We show walking robots to customers and lend them to research partners, and we want our own full-size machine for both.
Please design a two-legged humanoid robot with arms, hands and a head.

1. Height 175 cm in its ready stance, with human proportions.
2. It walks and turns on level indoor floors. It squats until its thighs are level, stays there, and rises again.
3. It carries 3 kg in each hand, anywhere within reach, and moves boxes from a table to a shelf 1.2 m high.
4. With its arms hanging it passes a doorway with 800 mm clear width.
5. Mass at most 80 kg with the battery.
6. Supply 48 V, to suit our chargers; 1.7 hours on a charge at an average draw of 350 W. The battery is exchanged from outside, with the covers on.
7. Between sessions it hangs, unpowered, from our hoist. The two straps are set 200 to 260 mm apart and have hooks for DIN 580 M8 eyes.
8. An emergency stop within reach from behind, stop category 1 to IEC 60204-1.
9. At switch-on it knows the position of every body joint, without a homing run.
10. Dry indoor use at 5 to 35 °C, with no regreasing.
11. White covers with black accents. Covers and joint drives come off with hand tools in our workshop.
12. We need 50 a year. This is a premium product: performance comes before price, but tooling must make sense at that number.
13. We have machining, sheet metal, welding, printing, painting and electronics assembly in house. Suppliers cast, forge, mould, extrude, grind, coat and cut gears for us, and we buy drive components from catalogues.

---

**What the body asks of its joints**

I budget 65 kg: 13 kg for each leg and 39 kg for the rest. With 400 mm thighs and shins, the ready stance has the hips bent 11° and the knees 26°. That puts the crown at 1,750 mm; with straight legs it would be 1,771 mm.

Three load cases size the legs. Standing on one leg, the hip roll axis, 129 mm off centre, holds up the trunk and the free leg: (39 × 0.129 + 13 × 0.258) × 9.81 = 82 N m. Mass tends to grow, so I design for 87 N m; with both hands loaded it is about 94. A deep squat asks about 96 N m of each knee, an estimate. Holding a leg out asks about 38 N m of hip pitch.

**Rods or gears**

Gear drives at every joint would be the simplest family. But a size 25 strain wave set lasts at 87 N m at best, too little for the knee, and a larger one would put a heavy barrel out at the joint. Push rods let the motors lie along the limb. So joints that turn far, or whose axis runs along a limb, get rotary drives, as do hip roll and neck pitch; hip pitch, knee, ankle, elbow and wrist get roller screws. That gives 29 body axes with fourteen linear actuators.

The rotary drives come in two sizes. Five of 98 mm diameter serve waist, hip roll and hip yaw; six of 80 mm serve the shoulders. Each has a frameless motor, a strain wave set and a crossed roller output bearing. For hip roll the ordinary 80:1 set, rated 63 N m, would fail. I take the high-torque 100:1 set: the motor gives 1.4 × 100 × 0.7 = 98 N m and the gear allows 87, or 204 at peak. Neck and forearm twist use bought servos.

**The knee's 150 degrees**

The knee moves from -15° to 135°. A rod on a plain lever would stand 75° off its best angle at both ends. To keep a 28 mm arm there, the lever would have to be 28 / cos 75° = 108 mm long and the stroke about 209 mm, and neither fits a leg. Instead the rod pulls on a T-shaped link, guided by a 40 mm rocker on the thigh and pinned to the shin. The rod's arm then stays between about 27.7 and 36 mm, with an 84 mm stroke.

With a 2 mm lead and a motor 30 mm long, the knee would last at 97 N m, too little for a squat at 70 kg. So the motor is 36 mm long: the screw gives 1.67 × 2π × 0.8 / 0.002 = 4.2 kN lasting, and the knee has about 116 N m at its worst angle. On the driver's 12 A it swings at up to about 180° a second. The driver caps the thrust at 6.4 kN, and from 90° of bend on the controller lowers that as the knee straightens, to 3.8 kN at -15°. The M10 rod end is rated 14 kN, and the angular contact bearing takes 2.2 × 5.6 = 12.3 kN at rest.

Hip pitch has only 140° to cover, so a plain 50 mm lever serves. Its arm falls to 16.5 mm at the end of the range: 2.8 kN × 16.5 mm = 46 N m, against 38. Two rods work each heel, together for pitch and opposed for roll. At peak they give 2 × 2,000 N × 33 mm = 132 N m, which is the whole weight standing on the toe end of one sole, 638 N × 0.207 m.

**A thigh that two actuators fit into**

Both large actuators are 66 mm across and lie between two side plates 72 mm apart. A cast box would be stiff, but it needs patterns, still needs machining, and makes the actuators hard to insert. I mill 12 mm plates in 7075, pocketed to 4 mm where load allows, and tie them with two bridges and two steel stop bars. The bearings sit in the plates, as far apart as the thigh allows. Hip, knee and elbow meet rubber-faced stops just past their ranges. The wrist's pitch has no such stop: the controller ends it at 25°, but without power it can go on to about 45°, where the yoke meets a servo's rod. The place of a stop has to be worked out.

Each hip yaw drive stands on an 8 mm ring. A strap clamps its barrel to the bracket, so that the housing and not the ring takes the hip's pitch moment.

**Arms and hands**

The elbow screw, with a 1.5 mm lead, gives 2.5 kN on at least 7 mm: 17.6 N m, against about 14.4 for forearm and load. Each hand has six small servos. Index and middle finger press on the thumb with about 12 N each. Between rubber I expect that to hold some 42 N, against 29 N for 3 kg.

**Making fifty**

Load-bearing plates and brackets are milled from 7075, and the frames of torso and head from 6061. Drive housings, hubs and actuator barrels are turned. The pins and crosses I make are 42CrMo4. Fifty sets can't pay for a family of large moulds, so the covers are sintered in PA12, mostly with 2.5 mm walls, filled and painted; only the visor is printed in tinted resin. Printing also grows the screw posts inside them. The chest is split at a crease so that its pieces suit a common printing chamber. Pads, cable seals and soles are cut from sheet.

**Power, cables and stopping**

A 48 V, 15 Ah pack holds 720 Wh. It slides in through the back onto a blind-mating plug and is held by four screws. Fourteen fused branches leave one power board. The battery's positive lead has an M5 lug, which fits neither the M6 rail stud nor the M8 negative stud. Each branch carries power and CAN in one cable, through three of my own drives at most. Clips take the pull at waist, shoulders and legs, and slack loops show at hips, shoulders, forearms and wrists.

All 21 frameless motors have the same type of driver board. Its sensor counts 46 turns without power, and the longest screw travel is 84 / 2 = 42 turns. The rotary drives also read a two-track ring on their output.

The stop button's two contacts go to a safety relay. It orders a crouch and, 2 s later, opens two contactors in series, whatever the computer does.

**Building and servicing**

Drives and actuators are built and run in first. Then come the pelvis with the waist drive, the torso frame with its electronics and the head, a leg and an arm on each side, the cables, and last the chest and back covers and the battery. The large actuators hang on shoulder screws with lock nuts. To take one out, the pivot axles and one side plate come off first; the bearings stay in their plates.

**Check against the brief**

- Height: met, 1,750 mm in the ready stance. Proportions: close to human; with straight legs the hips stand at 49% of the height and the shoulders at 79%, against about 53 and 82.
- Walking and turning: to be tested.
- Squat: the empty-handed hold is met on paper, the rest is to be tested. At 70 kg the hold takes 96 × 70 / 65 = 103 N m, and with a tenth over for the estimate 113, against 116. With 3 kg in each hand it takes about 96 × 6 / 65 = 9 N m more, which uses that tenth up, so it must then rise soon. Staying down loaded remains open: the torque has to be worked out from weighed parts, and the knee motor lengthened if it falls short.
- 3 kg a hand: not shown yet at full reach, where only 1 N m is left. The load takes 3 × 9.81 × 0.70 = 21 N m and the arm about 18, or 39 in all. With 100:1 gears the shoulder would last at 35. Its 120:1 set lets the motor give 0.5 × 120 × 0.7 = 42 N m and is itself rated 40, or 82 at peak. The arm's 18 is an estimate, so the arm must be weighed first, and lightened if it takes more than 19. Hip roll runs over its 87 N m in each loaded stride. As each hip bears about half the time, its cube mean is 94 × ∛0.5 = 75 N m, which the gear lasts at. Grip is to be tested.
- Shelf: within reach, as the shoulders are 1,378 mm high and the palms reach 0.7 m; the lift with a box is to be tested.
- Doorway: met, about 680 of 800 mm over the arm cables (351 mm to the right of the middle, 327 mm to the left).
- Mass: met on the 65 kg estimate, against 80. The sum of parts may come nearer 70 kg, so it must be weighed.
- Run time: met on paper; 1.7 h × 350 W = 595 Wh of 720. Battery exchange: met, through an opening in the back cover. Supply: 48 V as asked; the pack's charging voltage and plug must be matched to your chargers.
- Hoist: met, DIN 580 M8 eyes 232 mm apart, within 200 to 260, each bearing 35 of its 140 kg. Whether the finger servos hold the fingers without power is to be tested.
- Stop: designed to category 1; the crouch is to be tested. The button is within reach from behind, in the middle of the back and 1,377 mm up.
- Position at switch-on: met by design for my own 21 drives. The bought servos at neck, forearms and wrists are ordered with absolute encoders, and that is to be tested. The sensor chips' pin tables must be held against their data sheets before boards are ordered.
- Indoor use: ball and roller bearings are greased for life; running temperature is to be tested. Rod ends and tail bearings must be ordered with dry liners, and the grease life of roller screws and strain wave gears has to be worked out.
- Covers and service: met for the covers (white, with black neck, shoulders and knees) and the body's drives, all held by screws; missed for the thumb servos, which are glued in; clamp screws must hold them instead. Heads on the back of the thumb's carrier would meet the thigh cover when the leg swings out 8°, so the place of these screws has to be worked out.
- Price: not costed.

Three weak spots remain. No joint has a brake, which saves mass, but the robot falls if power fails in mid-step. So a travelling gantry must catch it by its two eyes whenever people are within its fall; the jolt on eyes and frame, with slack enough for a squat, has to be worked out. Rod and rocker together load the pin on the shin with up to 1.46 times the thrust, near the -15° end. At the full 6.4 kN each knee bearing would see about 4.7 kN there, above the roughly 3.3 kN static rating of a 6003. So the falling cap keeps the pin to about 5.6 kN: 2.8 kN a bearing, and 0.35 kN more with the whole weight on one leg. That leaves the knee a peak of about 106 N m at -15°, 173 in the ready stance and 177 at its deepest. The jolt of a stumble comes on top and needs testing, but only about 0.15 kN a bearing is left for it, so larger knee bearings must go in. And the shoulder cover meets the chest when the arm swings inward by 10°, so the controller keeps them apart.

The catch, the thumb clamps, the wrist stop and the larger knee bearings are still missing: the model that follows doesn't have them, and they hold up its release.

design.py (build123d, millimetres) builds the pieces and their assembly, and ends with product, the parts list, where each made piece names the folder of its shop programs. Part 1 of 5:

FILE: design.py
"""Full-size electric biped, 175 cm: strain wave drives at waist, hips and shoulders, planetary roller screws at hips, knees, ankles and elbows.

Each link is drawn hanging straight, about its own joint: x to the robot's left, y to the rear, z up.
"""
import functools
import math
from collections import defaultdict
from types import SimpleNamespace as Sizes

from build123d import *


def polar(radius, angle):
    return radius * math.cos(math.radians(angle)), radius * math.sin(math.radians(angle))


def circle_of(pcd, count, start=0):
    return [polar(pcd / 2, start + 360 * k / count) for k in range(count)]


def both(spots):
    """A half outline or pattern, followed by its mirror image."""
    return [*spots, *((-p[0], *p[1:]) for p in reversed(spots) if p[0])]


def swung(spot, angle):
    return polar(math.hypot(*spot), bearing_of((0, 0), spot) + angle)


def bearing_of(start, end):
    return math.degrees(math.atan2(end[1] - start[1], end[0] - start[0]))


def shifted(spot, by):
    return spot[0] + by[0], spot[1] + by[1]


# ---- Skeleton
ANKLE_Y, ANKLE_Z = 3, 76
SHIN, THIGH = 400, 400
LEG_X = 129
HIP_DROP = 75  # roll axis down to pitch axis
WAIST_Y, WAIST_Z = 12, 78  # output face of the waist drive, from the middle of the hip roll axes
COLLAR_H = 24
TORSO_Y = 12  # middle of the torso behind the waist axis
SHOULDER_X, SHOULDER_Z = 226, 346
ARM_YAW_DROP = 125
UPPER_ARM, ELBOW_AHEAD = 197, 14
TWIST_DROP, FOREARM = 86, 164
HAND_DROP = 24
NECK_Z, NECK_RISE = 396, 55
NOD = (-42, 11)  # y, z of the pitch axis from the root of the head: the chin swings clear of the throat

# ---- Ranges of the joints that push rods work, degrees from straight
RANGE = Sizes(hip=(-30, 110), knee=(-15, 135), ankle_pitch=(-39, 39), ankle_roll=(-15, 15), elbow=(-15, 131), wrist_pitch=(-25, 25), wrist_flexion=(-35, 65), finger=(0, 78))

HIP_BEND, KNEE_BEND, TOE_OUT = 11, 26, 0
ARM_SPREAD, ELBOW_BEND = (3, 5.5), (24, 7)
HEAD_TURN = -4

# ---- Skins. Oval rows: z, half width, front, back, fullness (2 is an ellipse).
# Faceted rows: z, half width, front, back, half width of the front and back faces, front and rear end of the side faces.
WALL, FACET_R, SEAM_W, SEAM_DEEP, PANEL_RISE = 2.5, 26, 1.6, 0.7, 1.2
TORSO_ROWS = [(-4, 133, -108, 92, 98, -80, 66), (110, 133, -110, 94, 98, -80, 66), (235, 137, -112, 96, 98, -76, 66), (300, 158, -118, 98, 96, -60, 60),
              (345, 162, -116, 96, 94, -58, 58), (380, 161, -104, 90, 88, -54, 54), (404, 150, -88, 84, 76, -42, 48), (422, 120, -68, 77, 62, -28, 44),
              (444, 80, -44, 66, 44, -10, 38)]
NECKLINE = [(50, 404, 6), (70, 450)]  # x, z
NECK_ROWS = [(396, 78, -87, 60, 58, -50, 34), (420, 74, -63, 60, 42, -30, 34), (444, 61, -43, 57, 23, -13, 28), (466, 49, -41, 49, 20, -13, 21), (486, 46, -41, 46, 19, -13, 19)]
HELMET_ROWS = [(-37, 20, -84, -40, 2), (-28, 38, -97, -4, 2.1), (-8, 58, -106, 46, 2.2), (25, 76, -112, 88, 2.3), (70, 85, -115, 118, 2.3), (115, 88, -114, 130, 2.3),
               (155, 83, -108, 120, 2.3), (188, 69, -95, 96, 2.2), (210, 48, -72, 64, 2.1), (221, 26, -43, 33, 2), (225, 7, -16, 5, 2)]
SHOULDER_ROWS = [(-131, 52, -56, 56, 2.8), (-95, 52, -57, 57, 2.9), (-45, 56, -62, 62, 3.2), (0, 60, -65, 65, 3.5), (24, 55, -64, 64, 3.5), (42, 43, -59, 59, 3.5),
                 (54, 26, -52, 52, 3.5), (59, 10, -42, 42, 3.5)]
UPPER_ARM_ROWS = [(-222, 49, -48, 48, 3.2), (-180, 50, -52, 52, 3.2), (-110, 52, -55, 55, 3), (-7, 52, -56, 56, 2.8)]
ELBOW_ROWS = [(-85, 41, -27, 55, 2.3), (-55, 43, -29, 60, 2.8), (-20, 44, -32, 62, 3.4), (16, 44, -32, 58, 3.6)]
FOREARM_ROWS = [(-130, 31, -29, 29, 2.8), (-112, 39, -34, 34, 2.7), (-80, 45, -39, 39, 2.5), (-40, 42, -40, 40, 2.4), (-1, 41, -41, 41, 2.3)]
PALM_ROWS = [(-128, 17, -43, 43, 6), (-95, 19, -44, 44, 6), (-50, 20, -43, 43, 5), (-22, 21, -35, 35, 3.2), (0, 22, -25, 25, 2.2)]
THIGH_ROWS = [(-428, 55, -66, 40, 26, -44, 20), (-370, 58, -82, 56, 27, -56, 34), (-290, 62, -92, 73, 27, -64, 48), (-200, 63, -92, 82, 27, -64, 56),
              (-110, 62, -84, 94, 30, -60, 68), (-50, 59, -74, 92, 36, -56, 66), (16, 56, -62, 70, 36, -46, 46)]
SHIN_ROWS = [(-421, 25, -8, 8, 4), (-412, 28, -18, 17, 4), (-395, 29, -23, 20, 4), (-365, 28, -28, 14, 3.6), (-320, 22, -38, 2, 3), (-265, 21, -49, -9, 2.8), (-200, 25, -60, -20, 2.8),
             (-135, 32, -69, -24, 2.8), (-60, 40, -73, -16, 3), (-10, 46, -70, -12, 3.2), (26, 47, -64, -22, 3.2)]
SHOE_ROWS = [(-208, 10, -2, 22, 2.4), (-201, 27, -12, 32, 2.6), (-180, 40, -20, 40, 2.8), (-140, 48, -28, 48, 2.8), (-100, 47, -42, 62, 2.7), (-55, 43, -58, 78, 2.8),
             (0, 41, -66, 86, 4), (40, 38, -66, 86, 4), (59, 28, -62, 82, 4), (67, 11, -50, 70, 3)]  # along y; front and back stand for bottom and top

# ---- Fasteners and fits
PITCH = {2: 0.4, 2.5: 0.45, 3: 0.5, 4: 0.7, 5: 0.8, 6: 1, 8: 1.25, 10: 1.5, 12: 1.75}
CLEARANCE = {2: 2.4, 2.5: 2.9, 3: 3.4, 4: 4.5, 5: 5.5, 8: 9}
COUNTERBORE = {2: 4.4, 2.5: 5, 3: 6.2, 4: 7.6, 5: 9.2}
CAP_HEAD = {2: 3.8, 2.5: 4.5, 3: 5.5, 4: 7, 5: 8.5}
BUTTON_HEAD = {3: 5.7, 4: 7.6, 5: 9.5}
SHOULDER_SCREW = {4: (7, 3, 3, 7), 6: (10, 4.5, 5, 9.5), 8: (13, 5.5, 6, 11), 10: (16, 7, 8, 13)}  # ISO 7379, by shoulder: head, its height, thread, its length
THREAD_NECK = {3: (2.2, 1.5), 5: (3.86, 2.4), 6: (4.58, 2.6), 8: (6.25, 2.8)}  # behind a shoulder, by thread: diameter, length
WASHER = {3: (3.2, 7, 0.5), 5: (5.3, 10, 1), 6: (6.4, 12, 1.6), 8: (8.4, 16, 1.6)}  # ISO 7089
LOCK_NUT = {3: (5.5, 2.4, 4), 5: (8, 4.7, 6.2), 6: (10, 5.2, 7), 8: (13, 6.8, 9.2)}  # across flats, height of the hexagon, whole height
THIN_NUT = {6: (10, 3, 3), 8: (13, 4, 4), 10: (16, 5, 5)}
SOCKET_WELL = {6: 12.5, 8: 14.5, 10: 20}  # room for a shoulder screw's head, or for the socket on its nut
DRAW = 0.4  # what a shoulder screw clamps is this much longer than its shoulder; where bushes run on it, its washer seats on the shoulder instead
TAPPING_D, TAPPING_PILOT, TAPPING_DEPTH = 2.9, 2.3, 11.5
LEAD_IN = 0.4
SLIP = 0.04  # off the diameter of a spigot
JOURNAL = 0.025  # off the diameter of a pin that is ground to f7
DOWEL_ROOM = 0.03  # in the piece that goes on over a pair of dowels
BOND, PRINT_BOND = 0.05, 0.25  # glue gap on the diameter, machined and printed
PRESS = 0.04  # interference in aluminium; a dowel is 0.01 over its size (m6), and its hole is reamed under for the rest
FORK_ROOM = 0.1  # on each side of a rod end
SHIM = 0.3  # picked from 0.2 to 0.4 at assembly, to preload thrust bearings or nip a bearing's ring by 0.02 to 0.05
PRINT_ROOM = 0.2  # on each side, in sintered nylon

# ---- Bearings: bore, outside, width
PILOT_BEARING, ROTOR_BEARING, PIVOT_BEARING = (6, 13, 5), (10, 19, 5), (17, 35, 10)  # ISO 15: 686, 6800, 6003
BALL_GROOVE = 0.5
BUSH = Sizes(bore=10, d=12, length=9, flange=18, collar=1)  # ISO 3547 flanged bushes: seat H7, shaft f7
ANKLE_BUSH = Sizes(bore=15, d=17, length=9, flange=23, collar=1)

# ---- Frameless motors, each with three phase leads and the hole that is their way
MOTOR_85 = Sizes(name="85", d=85, stack=13, coil=5.5, gap_d=63, bore=51, rim=2.2, lead=2, way=5.5, torque=1.4, peak=3.9, rpm=2400, grams=(334, 120))
MOTOR_60 = Sizes(name="60", d=60, stack=10, coil=4.5, gap_d=43, bore=33, rim=1.8, lead=1.6, way=4.5, torque=0.5, peak=1.4, rpm=4000, grams=(138, 57))
MOTOR_60_LONG = Sizes(name="60 long", d=60, stack=36, coil=4.5, gap_d=43, bore=33, rim=1.8, lead=1.6, way=4.5, torque=1.67, peak=4.6, rpm=3350, grams=(401, 162))
MOTOR_50 = Sizes(name="50", d=50, stack=14, coil=4, gap_d=35, bore=26, rim=1.6, lead=1.4, way=4, torque=0.42, peak=1.2, rpm=3800, grams=(125, 52))
MOTOR_50_LONG = Sizes(name="50 long", d=50, stack=25, coil=4, gap_d=35, bore=26, rim=1.6, lead=1.4, way=4, torque=0.75, peak=2.1, rpm=3800, grams=(202, 84))
AIR_GAP = 0.6
MAGNET_D, MAGNET_H = 6, 2.5

# ---- Driver board, one for all drives
BOARD_D, BOARD_T, BOARD_ROOM, BOARD_RECESS_D, BOARD_RECESS = 46, 1.6, 6, 35, 2.2
BOARD_PCD, THERMAL_PAD_T = 40, 0.5
BOARD_SCREWS = circle_of(BOARD_PCD, 3, 30)
SUPPLY_X, SUPPLY_PITCH, SOLDER_ROOM = 18, 6, (21, 6)  # a pair of holes on each side, for the cable in and the cable on
SUPPLY_LEADS = both([(SUPPLY_X, -SUPPLY_PITCH / 2), (SUPPLY_X, SUPPLY_PITCH / 2)])
TAP_LEADS, PHASE_LEADS = [(-12.6, 4.8), (-12.6, 9.6)], [(2.9 + 9.8 * k, -5.5) for k in (-1, 0, 1)]
CABLE_D, CORE_D, THIN_CABLE_D, THIN_CORE_D = 5, 2, 4, 1.5  # 2 x 1.5 mm2 and 2 x 0.75 mm2 in thin-wall ETFE, with a CAN pair, in a silicone sheath
GLAND = Sizes(thread=8, long=5, flats=11, high=10)

# ---- Rotary drives: z = 0 on the output bearing's outer face, the drive above it
BEARING_PROUD = 2  # the output bearing is the pilot for the bracket
PILOT_H, SPLINE_PILOT, REAR_WALL, COVER_TOP = 3, 3, 8, 1.4
RING_T = 8  # of the rings that carry the drives
# Output encoder: a ring with two tracks of 64 and 63 pole pairs, and a Hall chip on a board that a holder sets 0.3 from it
SCALE = Sizes(d=60, wide=7, seat=54, bore=52, step=1.5, lift=1.5, room=62)
READER = Sizes(long=21, t=1, chip=0.9, gap=0.3, nose=27, corner=3.2, flange=(40, 9, 2), flat=7, way=4, screws=both([(17, 0)]))
READER_FACE = SCALE.d / 2 + READER.gap + READER.chip
# The rear bearing slides in its seat, and a wave washer (1.88 high when free) presses on it with 20 N through a shim, which is picked to stand 0.1 off the shoulder
WAVE_WASHER, END_FLOAT = Sizes(d=15.6, bore=12.8, t=0.2, high=0.9, seat=16), 0.1
TIE_ANGLE, NOTCH_W, NOTCH_H = 45, 26, 7
CABLE_SEAL = Sizes(t=6, inset=8.5, squeeze=0.8, lane=6, lead=10.8)  # in the notch; the cover squeezes it onto the cables
DOME = Sizes(d=20, high=8, bore=14, deep=4)
BAFFLE_T, FACE_SEAL_H, LIP_PRESS, DOWEL_L = 0.3, 4, 0.25, 10
DOWEL_OVER = 0.008  # an m6 pin over its reamed hole
KEY_4, KEY_3 = Sizes(wide=4, high=5, d=13, sunk=3.5), Sizes(wide=3, high=3.7, d=10, sunk=2.5)


def rotary(**given):
    s = Sizes(**given, gear=given["name"])
    s.seat = s.bearing[2] + SHIM
    s.hub_top = s.seat + s.flange
    s.track = s.seat + SCALE.lift + SCALE.wide / 2  # middle of the encoder ring and of its reader
    s.reader_flat = s.d / 2 - READER.flat
    s.spline_0 = s.hub_top + s.cup
    s.spline_1 = s.spline_0 + s.spline_w
    s.split = s.spline_1 - SPLINE_PILOT
    s.key_centre = ((s.shaft + s.key.d) / 2 - s.key.sunk, (s.spline_0 + s.spline_1 + s.wave_proud) / 2 - 1)
    s.stack_0 = s.spline_1 + s.screw + 1 + s.motor.coil
    s.stack_1 = s.stack_0 + s.motor.stack
    s.wall = s.stack_1 + s.motor.coil + 1
    s.back = s.wall + REAR_WALL
    s.rear_bearing = s.wall - SHIM - WAVE_WASHER.high
    s.top = s.back + BOARD_T + BOARD_ROOM + COVER_TOP
    s.mounts, s.outputs = circle_of(s.mount_pcd, s.mount_n, s.mount_angle), circle_of(s.out_pcd, 8, 22.5)
    s.dowels = circle_of(s.dowel_pcd, 2)
    s.cup_dowels, s.cup_dowel_0 = circle_of(s.cup_dowel_pcd, 4, 22.5), s.hub_top + s.cup_floor - 0.2 - DOWEL_L  # they carry the peak torque alone, at 260 MPa of shear
    s.spline_screws, s.cup_screws, s.ties = circle_of(s.spline_pcd, 12), circle_of(s.cup_pcd, 8), circle_of(s.tie_pcd, 4, TIE_ANGLE)
    return s


LARGE = rotary(name="Hip drive", d=98, bearing=(50, 80, 13), motor=MOTOR_85, size=25, ratio=80, spline_d=85, spline_w=10, spline_pcd=75, screw=4, cup=21.8, pitch_d=63.5,
               cup_boss=40, cup_floor=5, cup_bore=20, cup_pcd=30, cup_screw=16, wave_hub=25, wave_proud=5.2, shaft=11, key=KEY_4, room=68, shoulder=56, flange=9, mount_pcd=89,
               mount_n=8, mount_angle=22.5, out_pcd=39, out_screw=5, out_depth=9, pilot=20, boss=58, window=70, tie_pcd=91.5, tie=3, tie_length=50, spline_screw=16,
               dowel=4, dowel_pcd=42, cup_dowel_pcd=33, seal=40)
MEDIUM = rotary(name="Arm drive", d=80, bearing=(40, 65, 10), motor=MOTOR_60, size=20, ratio=120, spline_d=70, spline_w=7.5, spline_pcd=62, screw=3, cup=21.3, pitch_d=50.8,
                cup_boss=32, cup_floor=4, cup_bore=16, cup_pcd=24, cup_screw=12, wave_hub=21, wave_proud=4.7, shaft=9, key=KEY_3, room=55.5, shoulder=45, flange=3, mount_pcd=72.5,
                mount_n=6, mount_angle=0, out_pcd=31, out_screw=4, out_depth=7.5, pilot=16, boss=46, window=56, tie_pcd=75, tie=2.5, tie_length=45, spline_screw=12,
                dowel=3, dowel_pcd=33, cup_dowel_pcd=22, seal=35)
HIP_ROLL = Sizes(**vars(LARGE) | dict(gear="Roll drive", ratio=100))  # carries body and free leg for half of each stride: 87 N m, 94 with both hands loaded; the motor gives 98
CLAMP_RING_T = 2

# ---- Linear actuators: z = 0 at the tail pivot, the rod toward +z
CAP_THREAD, CAP_RELIEF, CAP_WALL = 6, 2.5, 2  # the nose screws in with a fine thread of 1 mm pitch
CAP_SPIGOT, CAP_PLAY, CAP_SCREW = 3, 0.15, 20  # the tail cap slides straight on along its cables, and is screwed down
BARREL_WALL, PLUG_H, ROD_BUSH_H, WIPER_T, RUN_OUT = 6, 3, 8, 1.5, 1
BOARD_TURN = 90  # brings the board's supply holes under the glands


def linear(**given):
    s = Sizes(**given)
    s.thread, s.flats, s.bush = s.d - 2 * CAP_WALL, s.rod - 2, s.rod + 5
    s.board = s.cap_0 + s.cap_end + BOARD_ROOM + BOARD_T
    s.nut_0 = s.board + BARREL_WALL
    s.nut_1 = s.nut_0 + PLUG_H + s.stroke + s.rollers + 2
    s.stack_0 = s.nut_0 + s.bearing[2] + 1.5 + s.motor.coil
    s.stack_1 = s.stack_0 + s.motor.stack
    s.tip = s.nut_1 + s.nose
    s.jam = THIN_NUT[s.rod_end.bore][1]
    s.stud = s.tip + s.bare - RUN_OUT
    s.eye = s.tip + s.bare + s.jam + s.rod_end.reach  # of the rod end, drawn in
    s.cable_ways = [(0, side * (s.lug / 2 + 7)) for side in (1, -1)[:s.glands]]
    s.cap_pcd = (s.pilot + s.d) / 2
    s.cap_screws = circle_of(s.cap_pcd, s.cap_n, s.cap_angle)
    s.lead_way = (s.bearing[1] + s.pilot) / 4
    return s


ROD_END_10 = Sizes(bore=10, ball=19, wide=20, neck=13, eye=26, thick=10.5, reach=43, thread=15, shank=15, flats=17)  # ISO 12240-4, with a wide inner ring
ROD_END_8 = Sizes(bore=8, ball=15.9, wide=12, neck=9.6, eye=22, thick=9, reach=36, thread=12, shank=12.5, flats=14)
ROD_END_6 = Sizes(bore=6, ball=12.7, wide=14, neck=8.5, eye=18, thick=6.8, reach=30, thread=10, shank=10, flats=11)  # with a wide inner ring
SLIM = dict(cap="Slim", d=56, bearing=(20, 37, 9), joint=(8, 16, 12), lug=23, lug_t=8, cap_0=12, cap_end=3.5, nut_bore=16, nut_d=24, rod=10, snout=30,
            pilot=47, screw=2.5, cap_n=4, cap_angle=45, scallop=2, glands=2)
STOUT = dict(cap="Thigh", d=66, motor=MOTOR_60_LONG, bearing=(25, 42, 9), joint=(10, 22, 12), lug=30, lug_t=10, cap_0=17, cap_end=5, nut_bore=20, nut_d=29, rod=12, snout=28,
             pilot=54, screw=3, cap_n=6, cap_angle=0, scallop=1, glands=1, rollers=24, barrel_end=101, tube=48, rod_end=ROD_END_10)
# limit: the thrust in N at which the driver caps the current; at rest a thrust bearing takes 2.2 times its radial rating along its axis (ISO 76)
THIGH_RAM = linear(name="Thigh actuator", **STOUT, lead=3, limit=4900, stroke=97, nose=14, bare=3)
# In the thigh actuator's barrel. To spare the knee bearings, the controller lowers the limit from 90 degrees of bend on, to 3800 N at -15
KNEE_RAM = linear(name="Knee actuator", **STOUT, lead=2, limit=6400, stroke=84, nose=12, bare=1.5)
ANKLE_RAM = linear(name="Ankle actuator", **SLIM, motor=MOTOR_50, lead=3, limit=2000, stroke=80, rollers=20, barrel_end=128, tube=46, nose=22, bare=54, rod_end=ROD_END_8)
ELBOW_RAM = linear(name="Elbow actuator", **SLIM, motor=MOTOR_50_LONG, lead=1.5, limit=3500, stroke=50, rollers=16, barrel_end=85, tube=43, nose=12, bare=1, rod_end=ROD_END_6)

# ---- Pelvis, about the middle of the hip roll axes
PELVIS_BACK, PELVIS_T = 63, 10  # front face and thickness of the plate that carries the roll drives
PELVIS_FRONT, PELVIS_FLOOR, PELVIS_HALF = -48, -62, 54
PELVIS_TOP = WAIST_Z - BEARING_PROUD
ROLL_FACE = PELVIS_BACK + PELVIS_T - BEARING_PROUD
PELVIS_SCREWS = [(x, y) for x in (-44, -24, 24, 44) for y in (PELVIS_FRONT + PELVIS_T / 2, PELVIS_BACK + PELVIS_T / 2)]
FLOOR_HALF, PELVIS_TAPER = 42, -32  # the pelvis narrows below, so that the thigh covers pass when a leg swings in
FLOOR_SCREWS = [(x, y) for x in (-32, -12, 12, 32) for _, y in PELVIS_SCREWS[:2]]
YAW_FACE = -42
HIP_WEB, HIP_WEB_HALF, HIP_WEB_TOP = 62, 46, 32
SADDLE = 28  # front of the web, whose hollow bears on the yaw drive
STRAP = Sizes(z=20, high=12, t=3, screw=57, half=62, lug=12, gap=0.5)

# ---- Legs: (y, z) about the link's joint
FORK_HALF, FORK_TOP = 36, HIP_DROP + YAW_FACE
HIP_LEVER, KNEE_LEVER = 50, 35
HIP_PIN, KNEE_PIN = polar(HIP_LEVER, -36), polar(KNEE_LEVER, 157)
HIP_ANCHOR, KNEE_ANCHOR = (39, -274), (-44.5, -92)
# The knee's rod pulls on one end of a T-shaped link, a rocker on the thigh guides the other end, and the stem is pinned to the shin: the rod's arm stays between 27 and 36 mm
ROCKER_PIVOT, ROCKER = (23, -341), Sizes(length=40, eye=9.6, hub=18, bumper=22, bumper_l=12)
KNEE_LINK = Sizes(heel=(24, 58.2), toe=(-26, 78.8), eye=10.5, waist=12, root=4.3)  # from the pin on the shin
LEVER_BOLT, ANCHOR_BOLT, ROLL_BOLT = 40, 80, 50  # lengths of shoulder screws
STOP_BARS = [(5.7, -27.5), (-23, -293.4)]  # just past the ranges' ends the hip fork meets the first, the knee link the second, and the shin the rocker's bumpers
STOP_BAR_D, BUMPER_D, BUMPER_L = 12, 16, 46
PLATE_T, AXLE_SPIGOT, AXLE_THREAD = 12, 3, 14  # M14 x 1
POCKET_FLOOR = FORK_HALF + PLATE_T - 4
BRIDGE_HALF, BRIDGE_BACK, BRIDGE_SCREWS = 16, 32, [(-10, 24), (10, 24)]
THIGH_SHELL_SCREWS = [(7, -46), (-12, -200), (-14, -352)]
CALF_PIN, HEEL_PIN, RAM_X = (6, -105), (45, 8), 34
BALL_SHAFT_D, BALL_SHAFT_HALF = 12 + PRESS, RAM_X + ROD_END_8.wide / 2 - 0.2
SHIN_HALF, SHIN_SLIM, ANKLE_GAP = 22, 12, 15
ANKLE_HALF = SHIN_HALF + 1
SHIN_SCREWS = [(-40, -95), (-30, -250)]
KNEE_CAP = [(24, -58, 4), (49, 8), (60, 8), (60, 40)]  # x, z
CROSS_LONG, CROSS_HIGH, FOOT_HALF, ROLL_FRONT = 16, 11.5, 12, -27.5
SOLE_T, FOOT_T = 4, 8
FOOT_SCREWS = [(0, -20), (0, 12), (0, 44)]
SHOE_SCREWS = both([(24, -145), (24, 24)])
TOE_CAP, WELT, TONGUE = -152, 15, [(0, -104, 17), (0, -30, 27)]

# ---- Ratings
GEAR_EFFICIENCY, SCREW_EFFICIENCY = 0.7, 0.8
GEAR_RATING = {(25, 80): (63, 137), (25, 100): (87, 204), (20, 120): (40, 82)}  # N m, rated and at peak, by size and ratio; the roll drives' set is of the high-torque series
# A rod's arm about its joint changes with the angle: torque is rated on its shortest in the range, speed on its longest. Rated N m, least and most, and what is asked:
# knee 116 and 149 (a full squat 96, at 70 kg 103); hip 46 and 139 (the leg held out 38); elbow 17.6 and 63 (3 kg 14.4); wrist flexion 5 and 9.4 (3 kg 4.3)

# ---- Bought servos
SERVO = Sizes(d=52, length=42, flange=38, flange_h=10, pilot=14, outputs=circle_of(28, 4, 45), rear=circle_of(42, 4), side_z=37, rated=6, peak=18, speed=340)
WRIST_RAM = Sizes(ball=9, wide=12, neck=4.6, eye=13, thick=3, case=(20, 24), start=12, end=88, rod=5, rod_length=100, closed=120, stroke=50, rated=200, peak=450, speed=60)
FINGER_RAM = Sizes(side=12, deep=18, nose=10, length=55, closed=69, lug=4, rod=4, stroke=12, rated=120, peak=200, speed=12)
THUMB_SERVO = Sizes(d=20, length=30, flange=14, proud=1.5, pilot=4, outputs=circle_of(10, 4, 45), rated=1.5, peak=2.5, speed=100)

# ---- Torso, from the underside of its floor
FRAME_Y, FRAME_T, FRAME_HALF, FRAME_TOP = 41, 8, 120, NECK_Z - 8
FRAME_OUT = FRAME_Y + FRAME_T
PITCH_FACE = 150  # output face of the shoulder pitch drive
RING_SCREWS = [(PITCH_FACE + 2, SHOULDER_Z + up) for up in (-19, -9, 9, 19)]
FRAME_SCREWS = [(x, side * (FRAME_Y + FRAME_T / 2)) for x in (-112, -86, 86, 112) for side in (1, -1)]
BATTERY = Sizes(half=66, low=26, high=206, cap_half=80, back=95)
BATTERY_SCREWS, PLUG_Z, PLUG_SCREWS = both([(73, 50), (73, 182)]), BATTERY.high - 20, both([(18, 28)])
COMPUTER_X, COMPUTER_Z, COMPUTER_SCREWS = 101, 126, [(0, -50), (0, 50)]
POWER_Z, POWER_BOARD, POWER_SCREWS, STANDOFF = 314, (170, 96), [*both([(80, -43), (80, 43), (26, -4), (26, 33)]), (4, -27), (-42, -32)], 8
BRANCHES, BRANCH_X, BRANCH_TOP, BRANCH_PITCH = ("shoulder", "arm", "hip pitch", "knee", "ankle", "hip"), 56, 38, 11  # each two share a CAN bus
POWER_SOCKETS = {"waist": (4, BRANCH_TOP - BRANCH_PITCH), "neck": (4, BRANCH_TOP), "converter out": (-52, -41), "converter in": (-36.4, -41),
                 "battery plus": (-24.5, -41), "contactor feed": (-12, -41), "rail": (6, -40), "battery minus": (25, -40),
                 "safety relay": (48, -42), "first contactor": (40.5, -33.5), "second contactor": (54.5, -33.5), "enable": (80, -12)}
POWER_SOCKETS |= {f"{hand} {name}": (side * x, z) for side, hand in ((1, "left"), (-1, "right"))
                  for name, x, z in (("computer", 66, -41), ("fan", 78, -31), ("CAN", 80, 10), *((name, BRANCH_X, BRANCH_TOP - BRANCH_PITCH * k) for k, name in enumerate(BRANCHES)))}
POWER_STUDS = {"battery plus": 5, "contactor feed": 5, "rail": 6, "battery minus": 8}  # their threads: the lug of the battery's plus fits only the first two, which are joined
STUD_PITCH, STUD_HOLE = 2.54, 1.475  # of their press-fit pins
SIGNAL_PITCH = 2.5  # of the JST XH sockets
CONVERTER_AT, CONVERTER_SCREWS = (-48, 250), both([(24, 0)])
CONTACTORS_AT, CONTACTOR_SCREWS, CONTACTOR_STUDS = [(32, 241), (73, 241)], [(0, -24), (0, 24)], [(0, -9), (0, 9)]
SWITCHGEAR_SCREWS = [shifted(spot, at) for at, spots in ((CONVERTER_AT, CONVERTER_SCREWS), *((at, CONTACTOR_SCREWS) for at in CONTACTORS_AT)) for spot in spots]
SUNK_GRIP = 4  # of the frame's plates, under a sunk screw head
RELAY = Sizes(long=99, wide=22.5, deep=114, y=4, lug=3, screws=both([(58, 0)]))
FAN_X, FAN_Z, FAN_SIDE, FAN_T, FAN_SCREWS = 45, 275, 60, 15, [(-25, -25), (25, 25)]
IMU_X, IMU_SCREWS = 56, [(0, -17), (0, 17)]
SHELL_SEAM = 243  # the chest is printed in two heights, which meet on its crease
CHEST_POSTS, BACK_POSTS = both([(98, 36), (98, 216), (98, 278), (57, 374)]), both([(98, 50), (98, 202), (98, 264), (98, 360)])
STOP_Z, STOP_FACE, EYE_X, EYE_BOSS, EYE_POST, ARM_CABLE_WAY = 345, 98, 116, 5, 25, (130, 298)
RESET_X, BUTTON_BOSS = -40, 8
NECK_SCREWS = both([(64, -12), (64, 20)])
CLIP = Sizes(wide=12, band=0.8, liner=1.5, screw=8.5, end=14.5)  # screw and end: from the cable's skin
CABLE_HOLE = 20  # in a cover; an XT60 plug passes it
LOOM_D, HEAVY_D = 11, 5  # three cables tied together; a core of 10 mm2

# ---- Head, about its root on the yaw axis
VISOR = [(20, -25, 30), (52, 12, 70), (68, 80, 120), (71, 130, 6), (46, 146, 8), (26, 139, 60)]  # x, z
EAR, EAR_X, HELMET_SEAM = (16, 96), 98, -24
EAR_EDGE = [(0, 0), (23, 0, 5), (28, 10, 10), (39, 16), (39, 26), (0, 26)]  # radius, depth: its foot blends into the helmet
EAR_RIDGE = [(*EAR, 20), (92, EAR[1], 4)]  # y, z, radius
FACE_Y, FACE_T, CAMERA_Z = -38, 6, 112
FACE_SCREWS, CAMERA_SCREWS = [(25, 134), (25, 146)], both([(14, CAMERA_Z)])
BROW_POSTS, CROWN_POSTS = both([(0, 180), (34, 162)]), both([(0, 160), (39, 138)])

# ---- Arms, left
ROLL_RING, WEB_IN, WEB_OUT = -34, 41, 49
CRADLE_FACE, CRADLE_SCREWS, CRADLE_DOWELS = BEARING_PROUD - ARM_YAW_DROP, both([(7, -45), (20, -43), (35.5, -31)]), both([(28.5, -38)])
CRADLE_FOOT, CRADLE_WAIST = [(24, -WEB_OUT), (40, -36), (40, -26)], -48  # the web widens into buttresses round the yaw drive
ARM_HALF, ARM_PLATE_T, ARM_LUG = 31, 8, 20
ELBOW_LEVER = 25
BICEPS_PIN, ELBOW_PIN = (8, -27), polar(ELBOW_LEVER, 229)
BICEPS_BOLT, ELBOW_BOLT = 50, 40
ELBOW_STUD = Sizes(d=8, length=14)  # the end of an elbow pin that is pressed into the yoke
ELBOW_STOP, ELBOW_HEEL = polar(22, 277), polar(22, 321)  # pins on the yoke meet the arm plates' heels at -16 degrees and their front edges at 134
ARM_SCREWS, ARM_DOWELS, ARM_SHELL_SCREWS = [(-4, -13), (-13, -26), (6, -13)], [(-14, -13), (15, -13)], [(-3, -56), (-10, -150)]
COVER_SCREWS = {-1: [(0, -50), (0, -105)], 1: both([(8, -113)])}  # front and rear shoulder cover
SHOULDER_PANEL = [(0, 0, 47), (-30, -120, 6), (30, -120, 6)]  # x, z, radius
YOKE_CUP, YOKE_BASE, ELBOW_SHELL_SCREWS = 30, -37, [(12, -33), (28, -33)]
SPINE_HALF, SPINE_T, GUARD_SCREWS, GUARD_FACE_SCREW = 28, 4, [(0, -34), (0, -84)], (20, -13)
GUARD_SLOT = [(16, -66, 4.5), (16, -100, 4.5)]  # y, z, radius
WRIST_TOP, WRIST_PIN, WRIST_RAM_Y = (0, -20), (23, 5), 19  # x, z
WRIST_CROSS, WRIST_CHEEK, HAND_SCREWS = (5.9, 8), 4, circle_of(34, 4, 45)
WRIST_BOLT, WRIST_AXLE, WRIST_EYE, WRIST_HALF = (4, 20), 7, 5.7, WRIST_CROSS[1] + 0.1 + WRIST_CHEEK

# ---- Hand, left: the palm looks toward -x; finger sizes are (x, z) about the knuckle
KNUCKLE, FINGER_Y, FINGER_HALF, FINGER_GAP = (-6, -122), (-30, -10, 10, 30), 8, 4.3
FINGERS = ("index", "middle", "ring", "little")
PUSH_PIN, LINK_ROOT, MIDDLE, LINK_TIP = (7, 6), (-5.5, 3.6), (-2, -44), (2.5, -39.5)
FINGER_TAIL = shifted(PUSH_PIN, (0, FINGER_RAM.closed))  # each servo swings on its tail eye, so that its rod takes no side load
PALM_BACK, PALM_BOSS, CUFF, HAND_BACK_SCREWS = 7, 2.5, 12, both([(20, -54), (20, -96)])
HAND_GROOVES = (-12, 0, 12)
THUMB_SWING, THUMB_BEND, THUMB_HALF, CARRIER_T = (-29, -24, -56), (-40, -10.5, -79), 8, 6  # the thumb stands between index and middle finger
TIP_EDGE = [(MIDDLE[0] + x, MIDDLE[1] + z, radius) for x, z, radius in ((-2, -14.5, 7.6), (-20, -43, 6), (-7, -29, 7.4))]
THUMB_EDGE = [(0, 0, 10.5), (-16, -42, 9), (-18, -88, 3), (-5, -83, 3), (33, -44, -40)]
THUMB_TIP, THUMB_TIP_HALF, TIP_ROUND = [(-14, -68, 7), *THUMB_EDGE[2:4]], 13.5, 2.5
GRIP_PAD, PALM_PAD, PALM_PAD_AT = (26, 11, 1.5), (52, 36, 3), (-17.8, 0, -86)
# With their knuckles bent 22 degrees, index and middle finger lie flat on the thumb's end pad with 11.8 N each and ask 1 N m of the thumb: that holds 42 N between rubber
PINCH_PAD = (13.5, 22, 1.5)
KNUCKLE_HALF, E_RING = 41, {3: (2.3, 6, 0.6), 2: (1.5, 4, 0.4)}  # DIN 6799, by pin: groove, outside, thickness


# ==== Features

X, Y, Z = Vector(1, 0, 0), Vector(0, 1, 0), Vector(0, 0, 1)
ORIGIN = [(0, 0, 0)]
SIDES, HANDS = (1, -1), ((1, "left"), (-1, "right"))
FAR = 600
STANDING = (Align.CENTER, Align.CENTER, Align.MIN)
CUT, KEEP = Mode.SUBTRACT, Mode.INTERSECT


def on(axis, level, spots, centre=(0, 0)):
    """Points of a pattern, on the plane square to an axis."""
    flat = [(u + centre[0], v + centre[1]) for u, v in spots]
    return [Vector({"x": (level, u, v), "y": (u, level, v), "z": (u, v, level)}[axis]) for u, v in flat]


def facing(at, way):
    return Plane(origin=at, z_dir=way).location


def wire_of(corners):
    """Corners, each a point or the three points of an arc, joined by straight lines."""
    edges = []
    for corner, following in zip(corners, corners[1:] + corners[:1]):
        if len(corner) == 3:
            edges.append(Edge.make_three_point_arc(*corner))
        if (following[0] - corner[-1]).length > 1e-6:
            edges.append(Edge.make_line(corner[-1], following[0]))
    return Wire(edges)


def outline(points):
    """A polygon of (u, v) or (u, v, corner radius)."""
    spots, corners = [Vector(p[0], p[1]) for p in points], []
    for k, (point, spot) in enumerate(zip(points, spots)):
        if len(point) == 2 or not point[2]:
            corners.append([spot])
            continue
        back, ahead = (spots[k - 1] - spot).normalized(), (spots[(k + 1) % len(spots)] - spot).normalized()
        half, radius = math.acos(back.dot(ahead)) / 2, point[2]
        run = radius / math.tan(half)
        corners.append([spot + back * run, spot + (back + ahead).normalized() * (radius / math.sin(half) - radius), spot + ahead * run])
    return wire_of(corners)


def belt(circles):
    """The outline that runs anticlockwise round circles (u, v, radius); a negative radius is a hollow."""
    normals, corners = [], []
    for a, b in zip(circles, circles[1:] + circles[:1]):
        angle = math.atan2(b[1] - a[1], b[0] - a[0]) - math.acos((a[2] - b[2]) / math.dist(a[:2], b[:2]))
        normals.append(math.degrees(angle))
    for k, (u, v, radius) in enumerate(circles):
        sweep = (normals[k] - normals[k - 1]) % 360 - (360 if radius < 0 else 0)
        corners.append([Vector(u, v) + Vector(*polar(radius, normals[k - 1] + sweep * f)) for f in ((0, 0.5, 1) if radius else (0,))])
    return wire_of(corners)


def oblong(u0, u1, v0, v1, radius=0):
    return outline([(u0, v0, radius), (u1, v0, radius), (u1, v1, radius), (u0, v1, radius)])


def slab(axis, wire, start, end, mode=Mode.ADD):
    """Sketches an outline square to an axis and extrudes it from one level to another."""
    low, high = sorted((start, end))
    plane, way = {"x": (Plane.YZ.offset(low), X), "y": (Plane.XZ.offset(-low), Y), "z": (Plane.XY.offset(low), Z)}[axis]
    with BuildSketch(plane) as sketch:
        add(Face(wire))
    extrude(sketch.sketch, amount=high - low, dir=way, mode=mode)


def turned(profile, mode=Mode.ADD):
    """Revolves a profile of (diameter, z) or (diameter, z, chamfer) about z."""
    spots, points = [Vector(p[0] / 2, p[1]) for p in profile], []
    for k, (point, spot) in enumerate(zip(profile, spots)):
        neighbours = (spots[k - 1], spots[(k + 1) % len(spots)])
        points += [spot + (other - spot).normalized() * point[2] for other in neighbours] if len(point) == 3 else [spot]
    with BuildSketch(Plane.XZ) as sketch:
        with BuildLine():
            Polyline(*points, close=True)
        make_face()
    revolve(sketch.sketch, axis=Axis.Z, mode=mode)


def tube(bore, outside, start, end, mode=Mode.ADD):
    turned([(bore, start), (outside, start), (outside, end), (bore, end)], mode)


def bosses(spots, way, d, length, mode=Mode.ADD):
    with Locations(*[facing(spot, way) for spot in spots]):
        Cylinder(d / 2, length, align=STANDING, mode=mode)


def holes(spots, way, d, depth):
    bosses(spots, way, d, depth, CUT)


def seats(spots, way, d, depth, lead_in=LEAD_IN):
    """Fitted bores with a lead-in."""
    holes(spots, way, d, depth)
    with Locations(*[facing(spot, way) for spot in spots]):
        Cone(d / 2 + lead_in, d / 2, lead_in, align=STANDING, mode=CUT)


def bush_seats(spots, way, depth, bush=BUSH):
    """The chamfer clears the bend under a wrapped bush's flange."""
    seats(spots, way, bush.d, depth, bush.collar)


def tight(d):
    """The reamed hole that grips a dowel."""
    return round(d + 0.01 - PRESS, 2)


def tapped(spots, way, size, depth):
    """Blind threads, their core hole three pitches deeper."""
    holes(spots, way, size, depth)
    holes(spots, way, size - PITCH[size], depth + 3 * PITCH[size])


def dowel_holes(spots, way, d, depth=DOWEL_L / 2 + 0.5):
    """Blind and reamed H7, their pilot hole a little deeper."""
    holes(spots, way, d, depth)
    holes(spots, way, round(d - 0.2, 1), depth + 1)


def bolt_hole(spot, d, length, draw=DRAW):
    """Reamed along x for a shoulder screw, with wells for its head and its nut."""
    for side in SIDES:
        face = on("x", side * (length + draw) / 2, [spot])
        holes(face, side * X, SOCKET_WELL[d], FAR)
        seats(face, -side * X, d, length)


def scallops(pcd, count, start, low, high):
    """Recesses for screw heads, open to the rim."""
    for k in range(count):
        slab("z", Rot(0, 0, start + 360 * k / count) * belt([(pcd / 2, 0, 3.3), (pcd, 0, 3.3)]), low, high, CUT)


def hexagon(flats, start, end):
    slab("z", outline(circle_of(flats / math.cos(math.pi / 6), 6)), start, end)


def counterbored(spots, way, size, grip, sunk):
    """Screw holes from the faces that the heads bear on: clear through the grip, counterbored behind."""
    holes(spots, way, CLEARANCE[size], grip)
    holes(spots, -way, COUNTERBORE[size], sunk)


def other_hand(piece):
    with BuildPart() as part:
        add(piece)
        mirror(about=Plane.YZ, mode=Mode.REPLACE)
    return part.part


ASLANT = Rot(40, 0, 0)


def aslant(piece):
    """A long shell lies across the printer's chamber."""
    with BuildPart() as part:
        add(piece.transform_shape(Matrix(ASLANT.wrapped.Transformation())))
    return part.part


# ==== Skins


def oval(half, front, back, fullness):
    """A superellipse in two splines that meet at its widest line."""
    middle, deep, edges = (front + back) / 2, (back - front) / 2, []
    for side in SIDES:
        rays = [polar(side, 15 * k) for k in range(13)]
        reach = [(abs(u) ** fullness + abs(v) ** fullness) ** (-1 / fullness) for u, v in rays]
        points = [Vector(half * u * r, middle + deep * v * r) for (u, v), r in zip(rays, reach)]
        ways = [Vector(0, way * side * deep * math.pi / 12) for way in SIDES]
        edges.append(Edge.make_spline(points, ways, parameters=list(range(13)), scale=False))
    return Wire(edges)


def faceted(half, front, back, face, side_front, side_back):
    return outline(both([(face, front, FACET_R), (half, side_front, FACET_R), (half, side_back, FACET_R), (face, back, FACET_R)]))


def even(rows, count):
    """Rows at even steps, on curves that pass through the given ones and never overshoot them."""
    steps = [math.hypot(b[0] - a[0], max(abs(v - u) for u, v in zip(a[1:4], b[1:4]))) for a, b in zip(rows, rows[1:])]
    rates = [[(v - u) / h for u, v in zip(a, b)] for a, b, h in zip(rows, rows[1:], steps)]
    slopes = [rates[0], *([2 * p * q / (p + q) if p * q > 0 else 0 for p, q in zip(a, b)] for a, b in zip(rates, rates[1:])), rates[-1]]
    out = []
    for i in range(count):
        s, k = i * sum(steps) / (count - 1), 0
        while k < len(steps) - 1 and s > steps[k]:
            s, k = s - steps[k], k + 1
        t, h = s / steps[k], steps[k]
        out.append([(1 + 2 * t) * (1 - t) ** 2 * a + t * (1 - t) ** 2 * h * p + t * t * (3 - 2 * t) * b + t * t * (t - 1) * h * q
                    for a, b, p, q in zip(rows[k], rows[k + 1], slopes[k], slopes[k + 1])])
    return out


def inset(rows, wall, shut):
    """The rows of the room inside a skin; it runs out through the ends that aren't shut."""
    out = []
    for k, row in enumerate(rows):
        a, b = rows[max(k - 1, 0)], rows[min(k + 1, len(rows) - 1)]
        leans = [math.atan2(way * (b[i] - a[i]), b[0] - a[0]) for i, way in ((1, 1), (2, -1), (3, 1))]
        lift = wall * math.sin(sum(leans) / 3)
        half, front, back = (wall / math.cos(lean) - lift * math.tan(lean) for lean in leans)
        rest = row[4:] if len(row) == 5 else (row[4] - 0.4 * half, row[5] + 0.4 * front, row[6] - 0.4 * back)
        out.append([row[0] + lift, row[1] - half, row[2] + front, row[3] - back, *rest])
    for end, way in ((0, 1), (-1, -1)):
        out[end][0] = rows[end][0] + way * (wall if shut[end] else -0.5)
    return out


def skin(rows, wall=0, shut=(False, False), at=Plane.XY):
    """A smooth solid lofted through rows; with a wall, the room inside it."""
    rows = even(inset(rows, wall, shut) if wall else rows, 2 * len(rows) + 2)
    shape = oval if len(rows[0]) == 5 else faceted
    return Solid.make_loft([at.location * Pos(0, 0, row[0]) * shape(*row[1:]) for row in rows])


def shoe_skin(wall=0):
    rows = [(y, half, -top, -bottom, fullness) for y, half, bottom, top, fullness in SHOE_ROWS]
    return skin(rows, wall, (True, True), Plane((0, 0, 0), x_dir=X, z_dir=Y))


def posts_within(room, spots, way, d):
    """Posts that grow from a frame's face until they end in a shell's wall."""
    with BuildPart() as posts:
        bosses(spots, way, d, FAR / 3)
        add(room, mode=KEEP)
    return posts.part


def panel(shape, axis, wire, start, end):
    """A raised panel that follows a skin; shape gives the skin at a depth."""
    with BuildPart() as part:
        slab(axis, wire, start, end)
        add(shape(-PANEL_RISE), mode=KEEP)
        add(shape(WALL / 2), mode=CUT)
    return part.part


def seam(shape, axis, wire, start, end):
    """What a shallow groove takes from a skin."""
    with BuildPart() as part:
        slab(axis, wire, start, end)
        add(shape(SEAM_DEEP), mode=CUT)
    return part.part


# ==== Standard parts


def hex_socket(size, top):
    with BuildSketch(Plane.XY.offset(top)) as sketch:
        RegularPolygon(0.36 * size, 6, major_radius=False)
    extrude(sketch.sketch, amount=-0.5 * max(top, size / 2), mode=CUT)


def make_cap_screw(size, length):
    with BuildPart() as part:
        turned([(0, -length), (size, -length), (size, 0), (CAP_HEAD[size], 0), (CAP_HEAD[size], size), (0, size)])
        hex_socket(size, size)
    return part.part


def make_button_screw(size, length):
    head, high = BUTTON_HEAD[size], 0.55 * size
    with BuildPart() as part:
        turned([(0, -length), (size, -length), (size, 0), (head, 0), (0.9 * head, 0.45 * high), (0.5 * head, high), (0, high)])
        hex_socket(size, high)
    return part.part


def make_tapping_screw(length):
    with BuildPart() as part:
        turned([(0, -length), (0.6, -length), (TAPPING_D, 2.3 - length), (TAPPING_D, 0), (5.5, 0), (5.5, 1.4), (3.6, 2.4), (0, 2.4)])
        hex_socket(2.5, 2.4)
    return part.part


def make_shoulder_screw(d, length):
    """Its shoulder is ground to f9."""
    head, high, size, long = SHOULDER_SCREW[d]
    neck, start = THREAD_NECK[size][0], -length - THREAD_NECK[size][1]
    with BuildPart() as part:
        turned([(0, -length - long), (size, -length - long), (size, start), (neck, start), (neck, -length), (d - SLIP, -length), (d - SLIP, 0), (head, 0), (head, high, LEAD_IN), (0, high)])
        hex_socket(size, high)
    return part.part


def make_nut(size, series):
    flats, high, whole = series[size]
    with BuildPart() as part:
        hexagon(flats, 0, high)
        tube(0, 0.9 * flats, 0, whole)
        holes(ORIGIN, Z, size, whole)
    return part.part


def make_gland():
    """Tightened onto its cable; the wall's face at z = 0."""
    g = GLAND
    with BuildPart() as part:
        turned([(0, -g.long), (g.thread, -g.long), (g.thread, 0), (g.flats - 1, 0), (g.flats - 1, g.high, 1.5), (0, g.high)])
        hexagon(g.flats, 0, 2.5)
        hexagon(g.flats, 4, g.high - 2)
        holes([(0, 0, -g.long)], Z, CABLE_D + 0.1, FAR)
    return part.part


def make_blanking_plug():
    with BuildPart() as part:
        tube(0, GLAND.thread, -GLAND.long, 0)
        hexagon(GLAND.flats, 0, 2.5)
    return part.part


def make_ring(bore, d, thick):
    with BuildPart() as part:
        tube(bore, d, 0, thick)
    return part.part


def make_dowel(d, length):
    with BuildPart() as part:
        turned([(0, 0), (d, 0, d / 10), (d, length, d / 10), (0, length)])
    return part.part


def raceway(d, width, deep):
    return [(d, 0.7 * width), (d - 2 * deep, width / 2), (d, 0.3 * width)] if deep else []


def make_inner_ring(bore, outside, width, groove=0):
    """The groove in which the balls run is drawn only where they alone hold the outer ring in place."""
    race = bore + 0.32 * (outside - bore)
    with BuildPart() as part:
        turned([(bore, 0), (bore, width), (race, width), *raceway(race, width, groove), (race, 0)])
    return part.part


def make_outer_ring(bore, outside, width, groove=0):
    """With its rolling elements and seals, which lie a little below the ring's faces."""
    race, land = bore + 0.32 * (outside - bore) + 0.04, bore + 0.68 * (outside - bore)
    with BuildPart() as part:
        turned([(land, 0), (outside, 0), (outside, width), (land, width), (land, width - 0.3), (race, width - 0.3), *raceway(race, width, groove), (race, 0.3), (land, 0.3)])
    return part.part


def make_bush(b):
    """The flange lies below z = 0."""
    bore, top, bend = b.bore + SLIP, b.length - b.collar, 0.6 * b.collar
    with BuildPart() as part:
        turned([(bore, -b.collar, bend), (b.flange, -b.collar), (b.flange, 0), (b.d, 0, bend), (b.d, top), (bore, top)])
    return part.part


def make_magnet():
    with BuildPart() as part:
        tube(0, MAGNET_D, 0, MAGNET_H)
    return part.part


def make_stator(m):
    outer, inner = m.d - 2 * m.rim, m.gap_d + 2.6
    with BuildPart() as part:
        turned([(m.gap_d, 0), (inner, 0), (inner, -m.coil, 1), (outer, -m.coil, 1), (outer, 0), (m.d, 0),
                (m.d, m.stack), (outer, m.stack), (outer, m.stack + m.coil, 1), (inner, m.stack + m.coil, 1), (inner, m.stack), (m.gap_d, m.stack)])
    return part.part


def make_rotor(m):
    with BuildPart() as part:
        tube(m.bore, m.gap_d - 2 * AIR_GAP, -2, m.stack + 2)
    return part.part


def make_ball(bore, ball, wide, neck):
    """The inner ring of a rod end or spherical bearing, its bore along z."""
    with BuildPart() as part:
        Sphere(ball / 2)
        Cylinder(neck / 2, wide)
        Box(ball + 1, ball + 1, wide, mode=KEEP)
        Hole(bore / 2)
    return part.part


def make_rod_end_ball(e):
    return make_ball(e.bore, e.ball, e.wide, e.neck)

def make_rod_end(e):
    """The eye's axis along z, the shank toward -x."""
    with BuildPart() as part:
        turned([(0, -e.thick / 2), (e.eye, -e.thick / 2, 1), (e.eye, e.thick / 2, 1), (0, e.thick / 2)])
        bosses([(-e.reach, 0, 0)], X, e.shank, e.reach - e.eye / 2 - 2)
        bosses([(-e.reach, 0, 0)], X, e.thick - 2.4, e.reach - e.ball / 2)
        with BuildSketch(Plane.YZ.offset(-e.reach)):
            RegularPolygon(e.flats / 2, 6, major_radius=False)
        extrude(amount=5)
        holes([(-e.reach, 0, 0)], X, e.bore, e.thread + 2)
        Sphere(e.ball / 2 + 0.03, mode=CUT)
    return part.part


# ==== Rotary drives


def reader_nose(room=0):
    long, wide = READER.nose / 2 + room, SCALE.wide / 2 + room
    return oblong(-long, long, -wide, wide, READER.corner + room)


def make_gear_housing(s):
    _, outside, width = s.bearing
    ring_top, (_, flat, _) = s.track + SCALE.wide / 2 + 1, READER.flange
    fins = [p for z in (width + 7, width + 13) for p in ((s.d, z), (s.d - 8, z), (s.d - 8, z + 3), (s.d, z + 3))]
    with BuildPart() as part:
        turned([(outside, BEARING_PROUD, LEAD_IN), (s.d, BEARING_PROUD, LEAD_IN), *fins, (s.d, s.split, LEAD_IN), (s.spline_d, s.split, LEAD_IN),
                (s.spline_d, s.spline_0), (s.room, s.spline_0), (s.room, ring_top), (SCALE.room, ring_top), (SCALE.room, s.seat), (outside, s.seat)])
        tapped(on("z", BEARING_PROUD, s.mounts), Z, 4, 8)
        tapped(on("z", s.spline_0, s.spline_screws), -Z, s.screw, 2 * s.screw)
        tapped(on("z", s.split, s.ties), -Z, s.tie, 7)
        slab("y", oblong(-s.d, s.d, s.track - flat / 2 - 0.2, s.track + flat / 2 + 0.2), s.reader_flat, s.d, CUT)
        slab("y", Pos(0, s.track) * reader_nose(BOND), 0, s.d, CUT)
        tapped(on("y", s.reader_flat, READER.screws, (0, s.track)), -Y, 2, 4)
    return part.part


def board_seat(face, way, turn=0):
    """Threads for the driver board, and room for the solder joints of its supply leads."""
    long, wide = SOLDER_ROOM
    tapped(on("z", face, circle_of(BOARD_PCD, 3, 30 + turn)), way, 2, 3.6)
    slab("z", Rot(0, 0, turn) * oblong(-long, long, -wide, wide, 3.4), face, face + way.Z * (BOARD_RECESS - THERMAL_PAD_T), CUT)


def make_motor_housing(s):
    m, (_, outside, width) = s.motor, ROTOR_BEARING
    seat, coils, heads = m.d + BOND, m.d - m.rim, s.spline_1 + BAFFLE_T + s.screw + 0.5
    bed, w, shoulder = s.back - THERMAL_PAD_T, WAVE_WASHER, s.rear_bearing + width + SHIM + END_FLOAT
    mouth = [(seat, heads, LEAD_IN), (s.spline_d + BOND, heads)] if m.d < s.spline_d else []
    with BuildPart() as part:
        turned([(s.spline_d + BOND, s.split, LEAD_IN), (s.d, s.split, LEAD_IN), (s.d, s.back, LEAD_IN), (BOARD_D + 1, s.back), (BOARD_D + 1, bed), (BOARD_RECESS_D, bed),
                (BOARD_RECESS_D, s.back - BOARD_RECESS), (w.bore - 0.8, s.back - BOARD_RECESS), (w.bore - 0.8, s.wall + width), (w.seat, s.wall + width), (w.seat, shoulder),
                (outside + SLIP / 2, shoulder), (outside + SLIP / 2, s.wall, LEAD_IN), (coils, s.wall), (coils, s.stack_1), (seat, s.stack_1), *mouth])
        holes(on("z", s.split, s.ties), Z, CLEARANCE[s.tie], s.back)
        board_seat(bed, -Z)
        holes([(0, m.d / 2 - 5, s.wall)], Z, m.way, REAR_WALL)
    return part.part


def make_drive_cover(s, domed=False):
    """A domed cover takes a gland on the axis."""
    inside, ceiling, crown = s.spline_d - 4, s.top - COVER_TOP, s.top + DOME.high
    dome = [(DOME.d, s.top), (DOME.d, crown, 1), (0, crown), (0, ceiling + DOME.deep), (DOME.bore, ceiling + DOME.deep), (DOME.bore, ceiling)]
    with BuildPart() as part:
        turned([(inside, s.back), (s.d, s.back, LEAD_IN), (s.d, s.top, 1), *(dome if domed else [(0, s.top), (0, ceiling)]), (inside, ceiling)])
        holes(on("z", s.back, s.ties), Z, CLEARANCE[s.tie], s.top)
        scallops(s.tie_pcd, len(s.ties), TIE_ANGLE, s.top - s.tie - 1, s.top)
        slab("z", oblong(-NOTCH_W / 2, NOTCH_W / 2, 0, s.d), s.back, s.back + NOTCH_H, CUT)
        if domed:
            holes([(0, 0, ceiling)], Z, GLAND.thread, crown)
    return part.part


def make_cable_seal(count):
    """Stands on z = 0, with holes for one to three cables and for the encoder's lead."""
    g = CABLE_SEAL
    with BuildPart() as part:
        slab("y", oblong(-NOTCH_W / 2, NOTCH_W / 2, 0, NOTCH_H + g.squeeze), -g.t / 2, g.t / 2)
        for x, d in [(g.lead, 1.2), (-g.lane, CABLE_D), (g.lane, CABLE_D), (0, THIN_CABLE_D)][:count + 1]:
            holes([(x, -g.t / 2, NOTCH_H / 2)], Y, d, g.t)
    return part.part


def make_outer_shim(s):
    return make_ring(s.room + 2, s.bearing[1] - 0.3, SHIM)


def make_inner_shim(s):
    return make_ring(s.bearing[0] + 0.3, s.shoulder, SHIM)


def make_rotor_shim():
    return make_ring(WAVE_WASHER.bore + 0.8, ROTOR_BEARING[1] - 0.2, SHIM)


def make_wave_washer():
    """At its working height."""
    w, angles = WAVE_WASHER, range(0, 360, 10)
    rise = (w.high - w.t) / 2
    rims = [Edge.make_spline([(*polar(d / 2, angle), rise + polar(rise, 3 * angle)[0]) for angle in angles], periodic=True) for d in (w.bore, w.d)]
    with BuildPart() as part:
        extrude(Face.make_surface_from_curves(*rims), amount=w.t, dir=Z)
    return part.part


def make_baffle(s):
    """With the face seal that runs on it, it keeps the gear's grease from motor and board."""
    with BuildPart() as part:
        tube(s.wave_hub + 1, s.spline_d - 0.3, 0, BAFFLE_T)
        holes(on("z", 0, s.spline_screws), Z, CLEARANCE[s.screw], BAFFLE_T)
    return part.part


def make_face_seal(s):
    """Its lip is drawn into the face at z = 0."""
    with BuildPart() as part:
        turned([(s.wave_hub, FACE_SEAL_H), (s.wave_hub, 1.5), (s.seal - 8, 1.5), (s.seal - 4, -LIP_PRESS), (s.seal - 2.5, -LIP_PRESS), (s.seal - 6, 2), (s.seal, 2), (s.seal, FACE_SEAL_H, 0.5)])
    return part.part


def make_output_hub(s):
    bore, top, seat = s.bearing[0], s.hub_top + PILOT_H, PILOT_BEARING[1]
    floor, relief, step = top - PILOT_BEARING[2], s.seat + 0.8, s.seat + SCALE.lift + SCALE.step
    neck = [(SCALE.bore - 6, step), (SCALE.bore - 6, s.hub_top)] if s.flange > SCALE.lift + SCALE.step else []
    with BuildPart() as part:
        turned([(0, -PILOT_H), (s.pilot - SLIP, -PILOT_H, LEAD_IN), (s.pilot - SLIP, 0), (bore, 0, LEAD_IN), (bore, s.seat), (s.shoulder, s.seat), (s.shoulder, relief),
                (SCALE.seat - BOND, relief), (SCALE.seat - BOND, step, 0.2), *neck,
                (s.cup_bore - SLIP, s.hub_top), (s.cup_bore - SLIP, top, LEAD_IN), (seat, top, LEAD_IN), (seat, floor), (seat - 2, floor), (seat - 2, floor - 1), (0, floor - 1)])
        tapped(on("z", 0, s.outputs), Z, s.out_screw, s.out_depth)
        dowel_holes(on("z", 0, s.dowels), Z, s.dowel, DOWEL_L / 2)
        tapped(on("z", s.hub_top, s.cup_screws), -Z, s.screw, s.cup_screw - s.cup_floor - CLAMP_RING_T + 1)
        dowel_holes(on("z", s.hub_top, s.cup_dowels), -Z, s.dowel, s.hub_top - s.cup_dowel_0)
    return part.part


def make_clamp_ring(s):
    with BuildPart() as part:
        tube(s.cup_bore, s.cup_boss, 0, CLAMP_RING_T)
        holes(on("z", 0, s.cup_screws), Z, CLEARANCE[s.screw], CLAMP_RING_T)
    return part.part


def make_rotor_shaft(s):
    m, front, rear = s.motor, PILOT_BEARING, ROTOR_BEARING
    start, collar, end = s.hub_top + PILOT_H, s.spline_1 + s.wave_proud, s.wall + rear[2]
    with BuildPart() as part:
        turned([(0, start - front[2]), (front[0], start - front[2], LEAD_IN), (front[0], start), (s.shaft - SLIP, start, (s.shaft - 8) / 2), (s.shaft - SLIP, collar), (m.bore + 3, collar),
                (m.bore + 3, s.stack_0 - 2), (m.bore - BOND, s.stack_0 - 2), (m.bore - BOND, s.stack_1, LEAD_IN), (rear[0] + 2.6, s.stack_1), (rear[0] + 2.6, s.rear_bearing),
                (rear[0], s.rear_bearing), (rear[0], end, LEAD_IN), (MAGNET_D + BOND, end), (MAGNET_D + BOND, end - MAGNET_H), (0, end - MAGNET_H)])
        holes(on("x", -s.key.wide / 2, [s.key_centre]), X, s.key.d, s.key.wide)
    return part.part


def make_key(s):
    """Woodruff key, DIN 6888."""
    with BuildPart() as part:
        bosses(on("x", -s.key.wide / 2, [s.key_centre]), X, s.key.d, s.key.wide)
        slab("z", oblong(-FAR, FAR, s.shaft / 2 - s.key.sunk + s.key.high, FAR), 0, FAR, CUT)
    return part.part


def make_circular_spline(s):
    with BuildPart() as part:
        tube(1.002 * s.pitch_d, s.spline_d - 0.02, s.spline_0, s.spline_1)
        holes(on("z", s.spline_0, s.spline_screws), Z, s.screw + 0.5, s.spline_w)  # teeth smooth
    return part.part


def make_flexspline(s):
    outer, inner, low = 0.993 * s.pitch_d, 0.957 * s.pitch_d, s.hub_top
    with BuildPart() as part:
        turned([(s.cup_bore, low), (s.cup_boss, low), (s.cup_boss, low + 0.5), (outer, low + 0.5, 3), (outer, s.spline_1 - 0.3), (inner, s.spline_1 - 0.3), (inner, low + 1.3, 2.6),
                (s.cup_boss, low + 1.3), (s.cup_boss, low + s.cup_floor), (s.cup_bore, low + s.cup_floor)])
        holes(on("z", low, s.cup_screws), Z, s.screw + 0.5, s.cup_floor)
        holes(on("z", low, s.cup_dowels), Z, s.dowel + 0.01, s.cup_floor)
    return part.part


def make_wave_generator(s):
    rim, top = 0.95 * s.pitch_d, s.spline_1 + s.wave_proud
    with BuildPart() as part:
        turned([(s.shaft, s.spline_0), (rim, s.spline_0), (rim, s.spline_1 - 0.3), (s.wave_hub, s.spline_1 - 0.3), (s.wave_hub, top), (s.shaft, top)])
        slab("z", oblong(-s.key.wide / 2, s.key.wide / 2, 0, (s.shaft + s.key.wide) / 2), s.spline_0, top, CUT)
    return part.part


def make_encoder_ring():
    """About its middle; the step in its bore sits on the hub."""
    low, high = -SCALE.wide / 2, SCALE.wide / 2
    with BuildPart() as part:
        turned([(SCALE.seat, low), (SCALE.d, low), (SCALE.d, high), (SCALE.bore, high), (SCALE.bore, low + SCALE.step), (SCALE.seat, low + SCALE.step)])
    return part.part
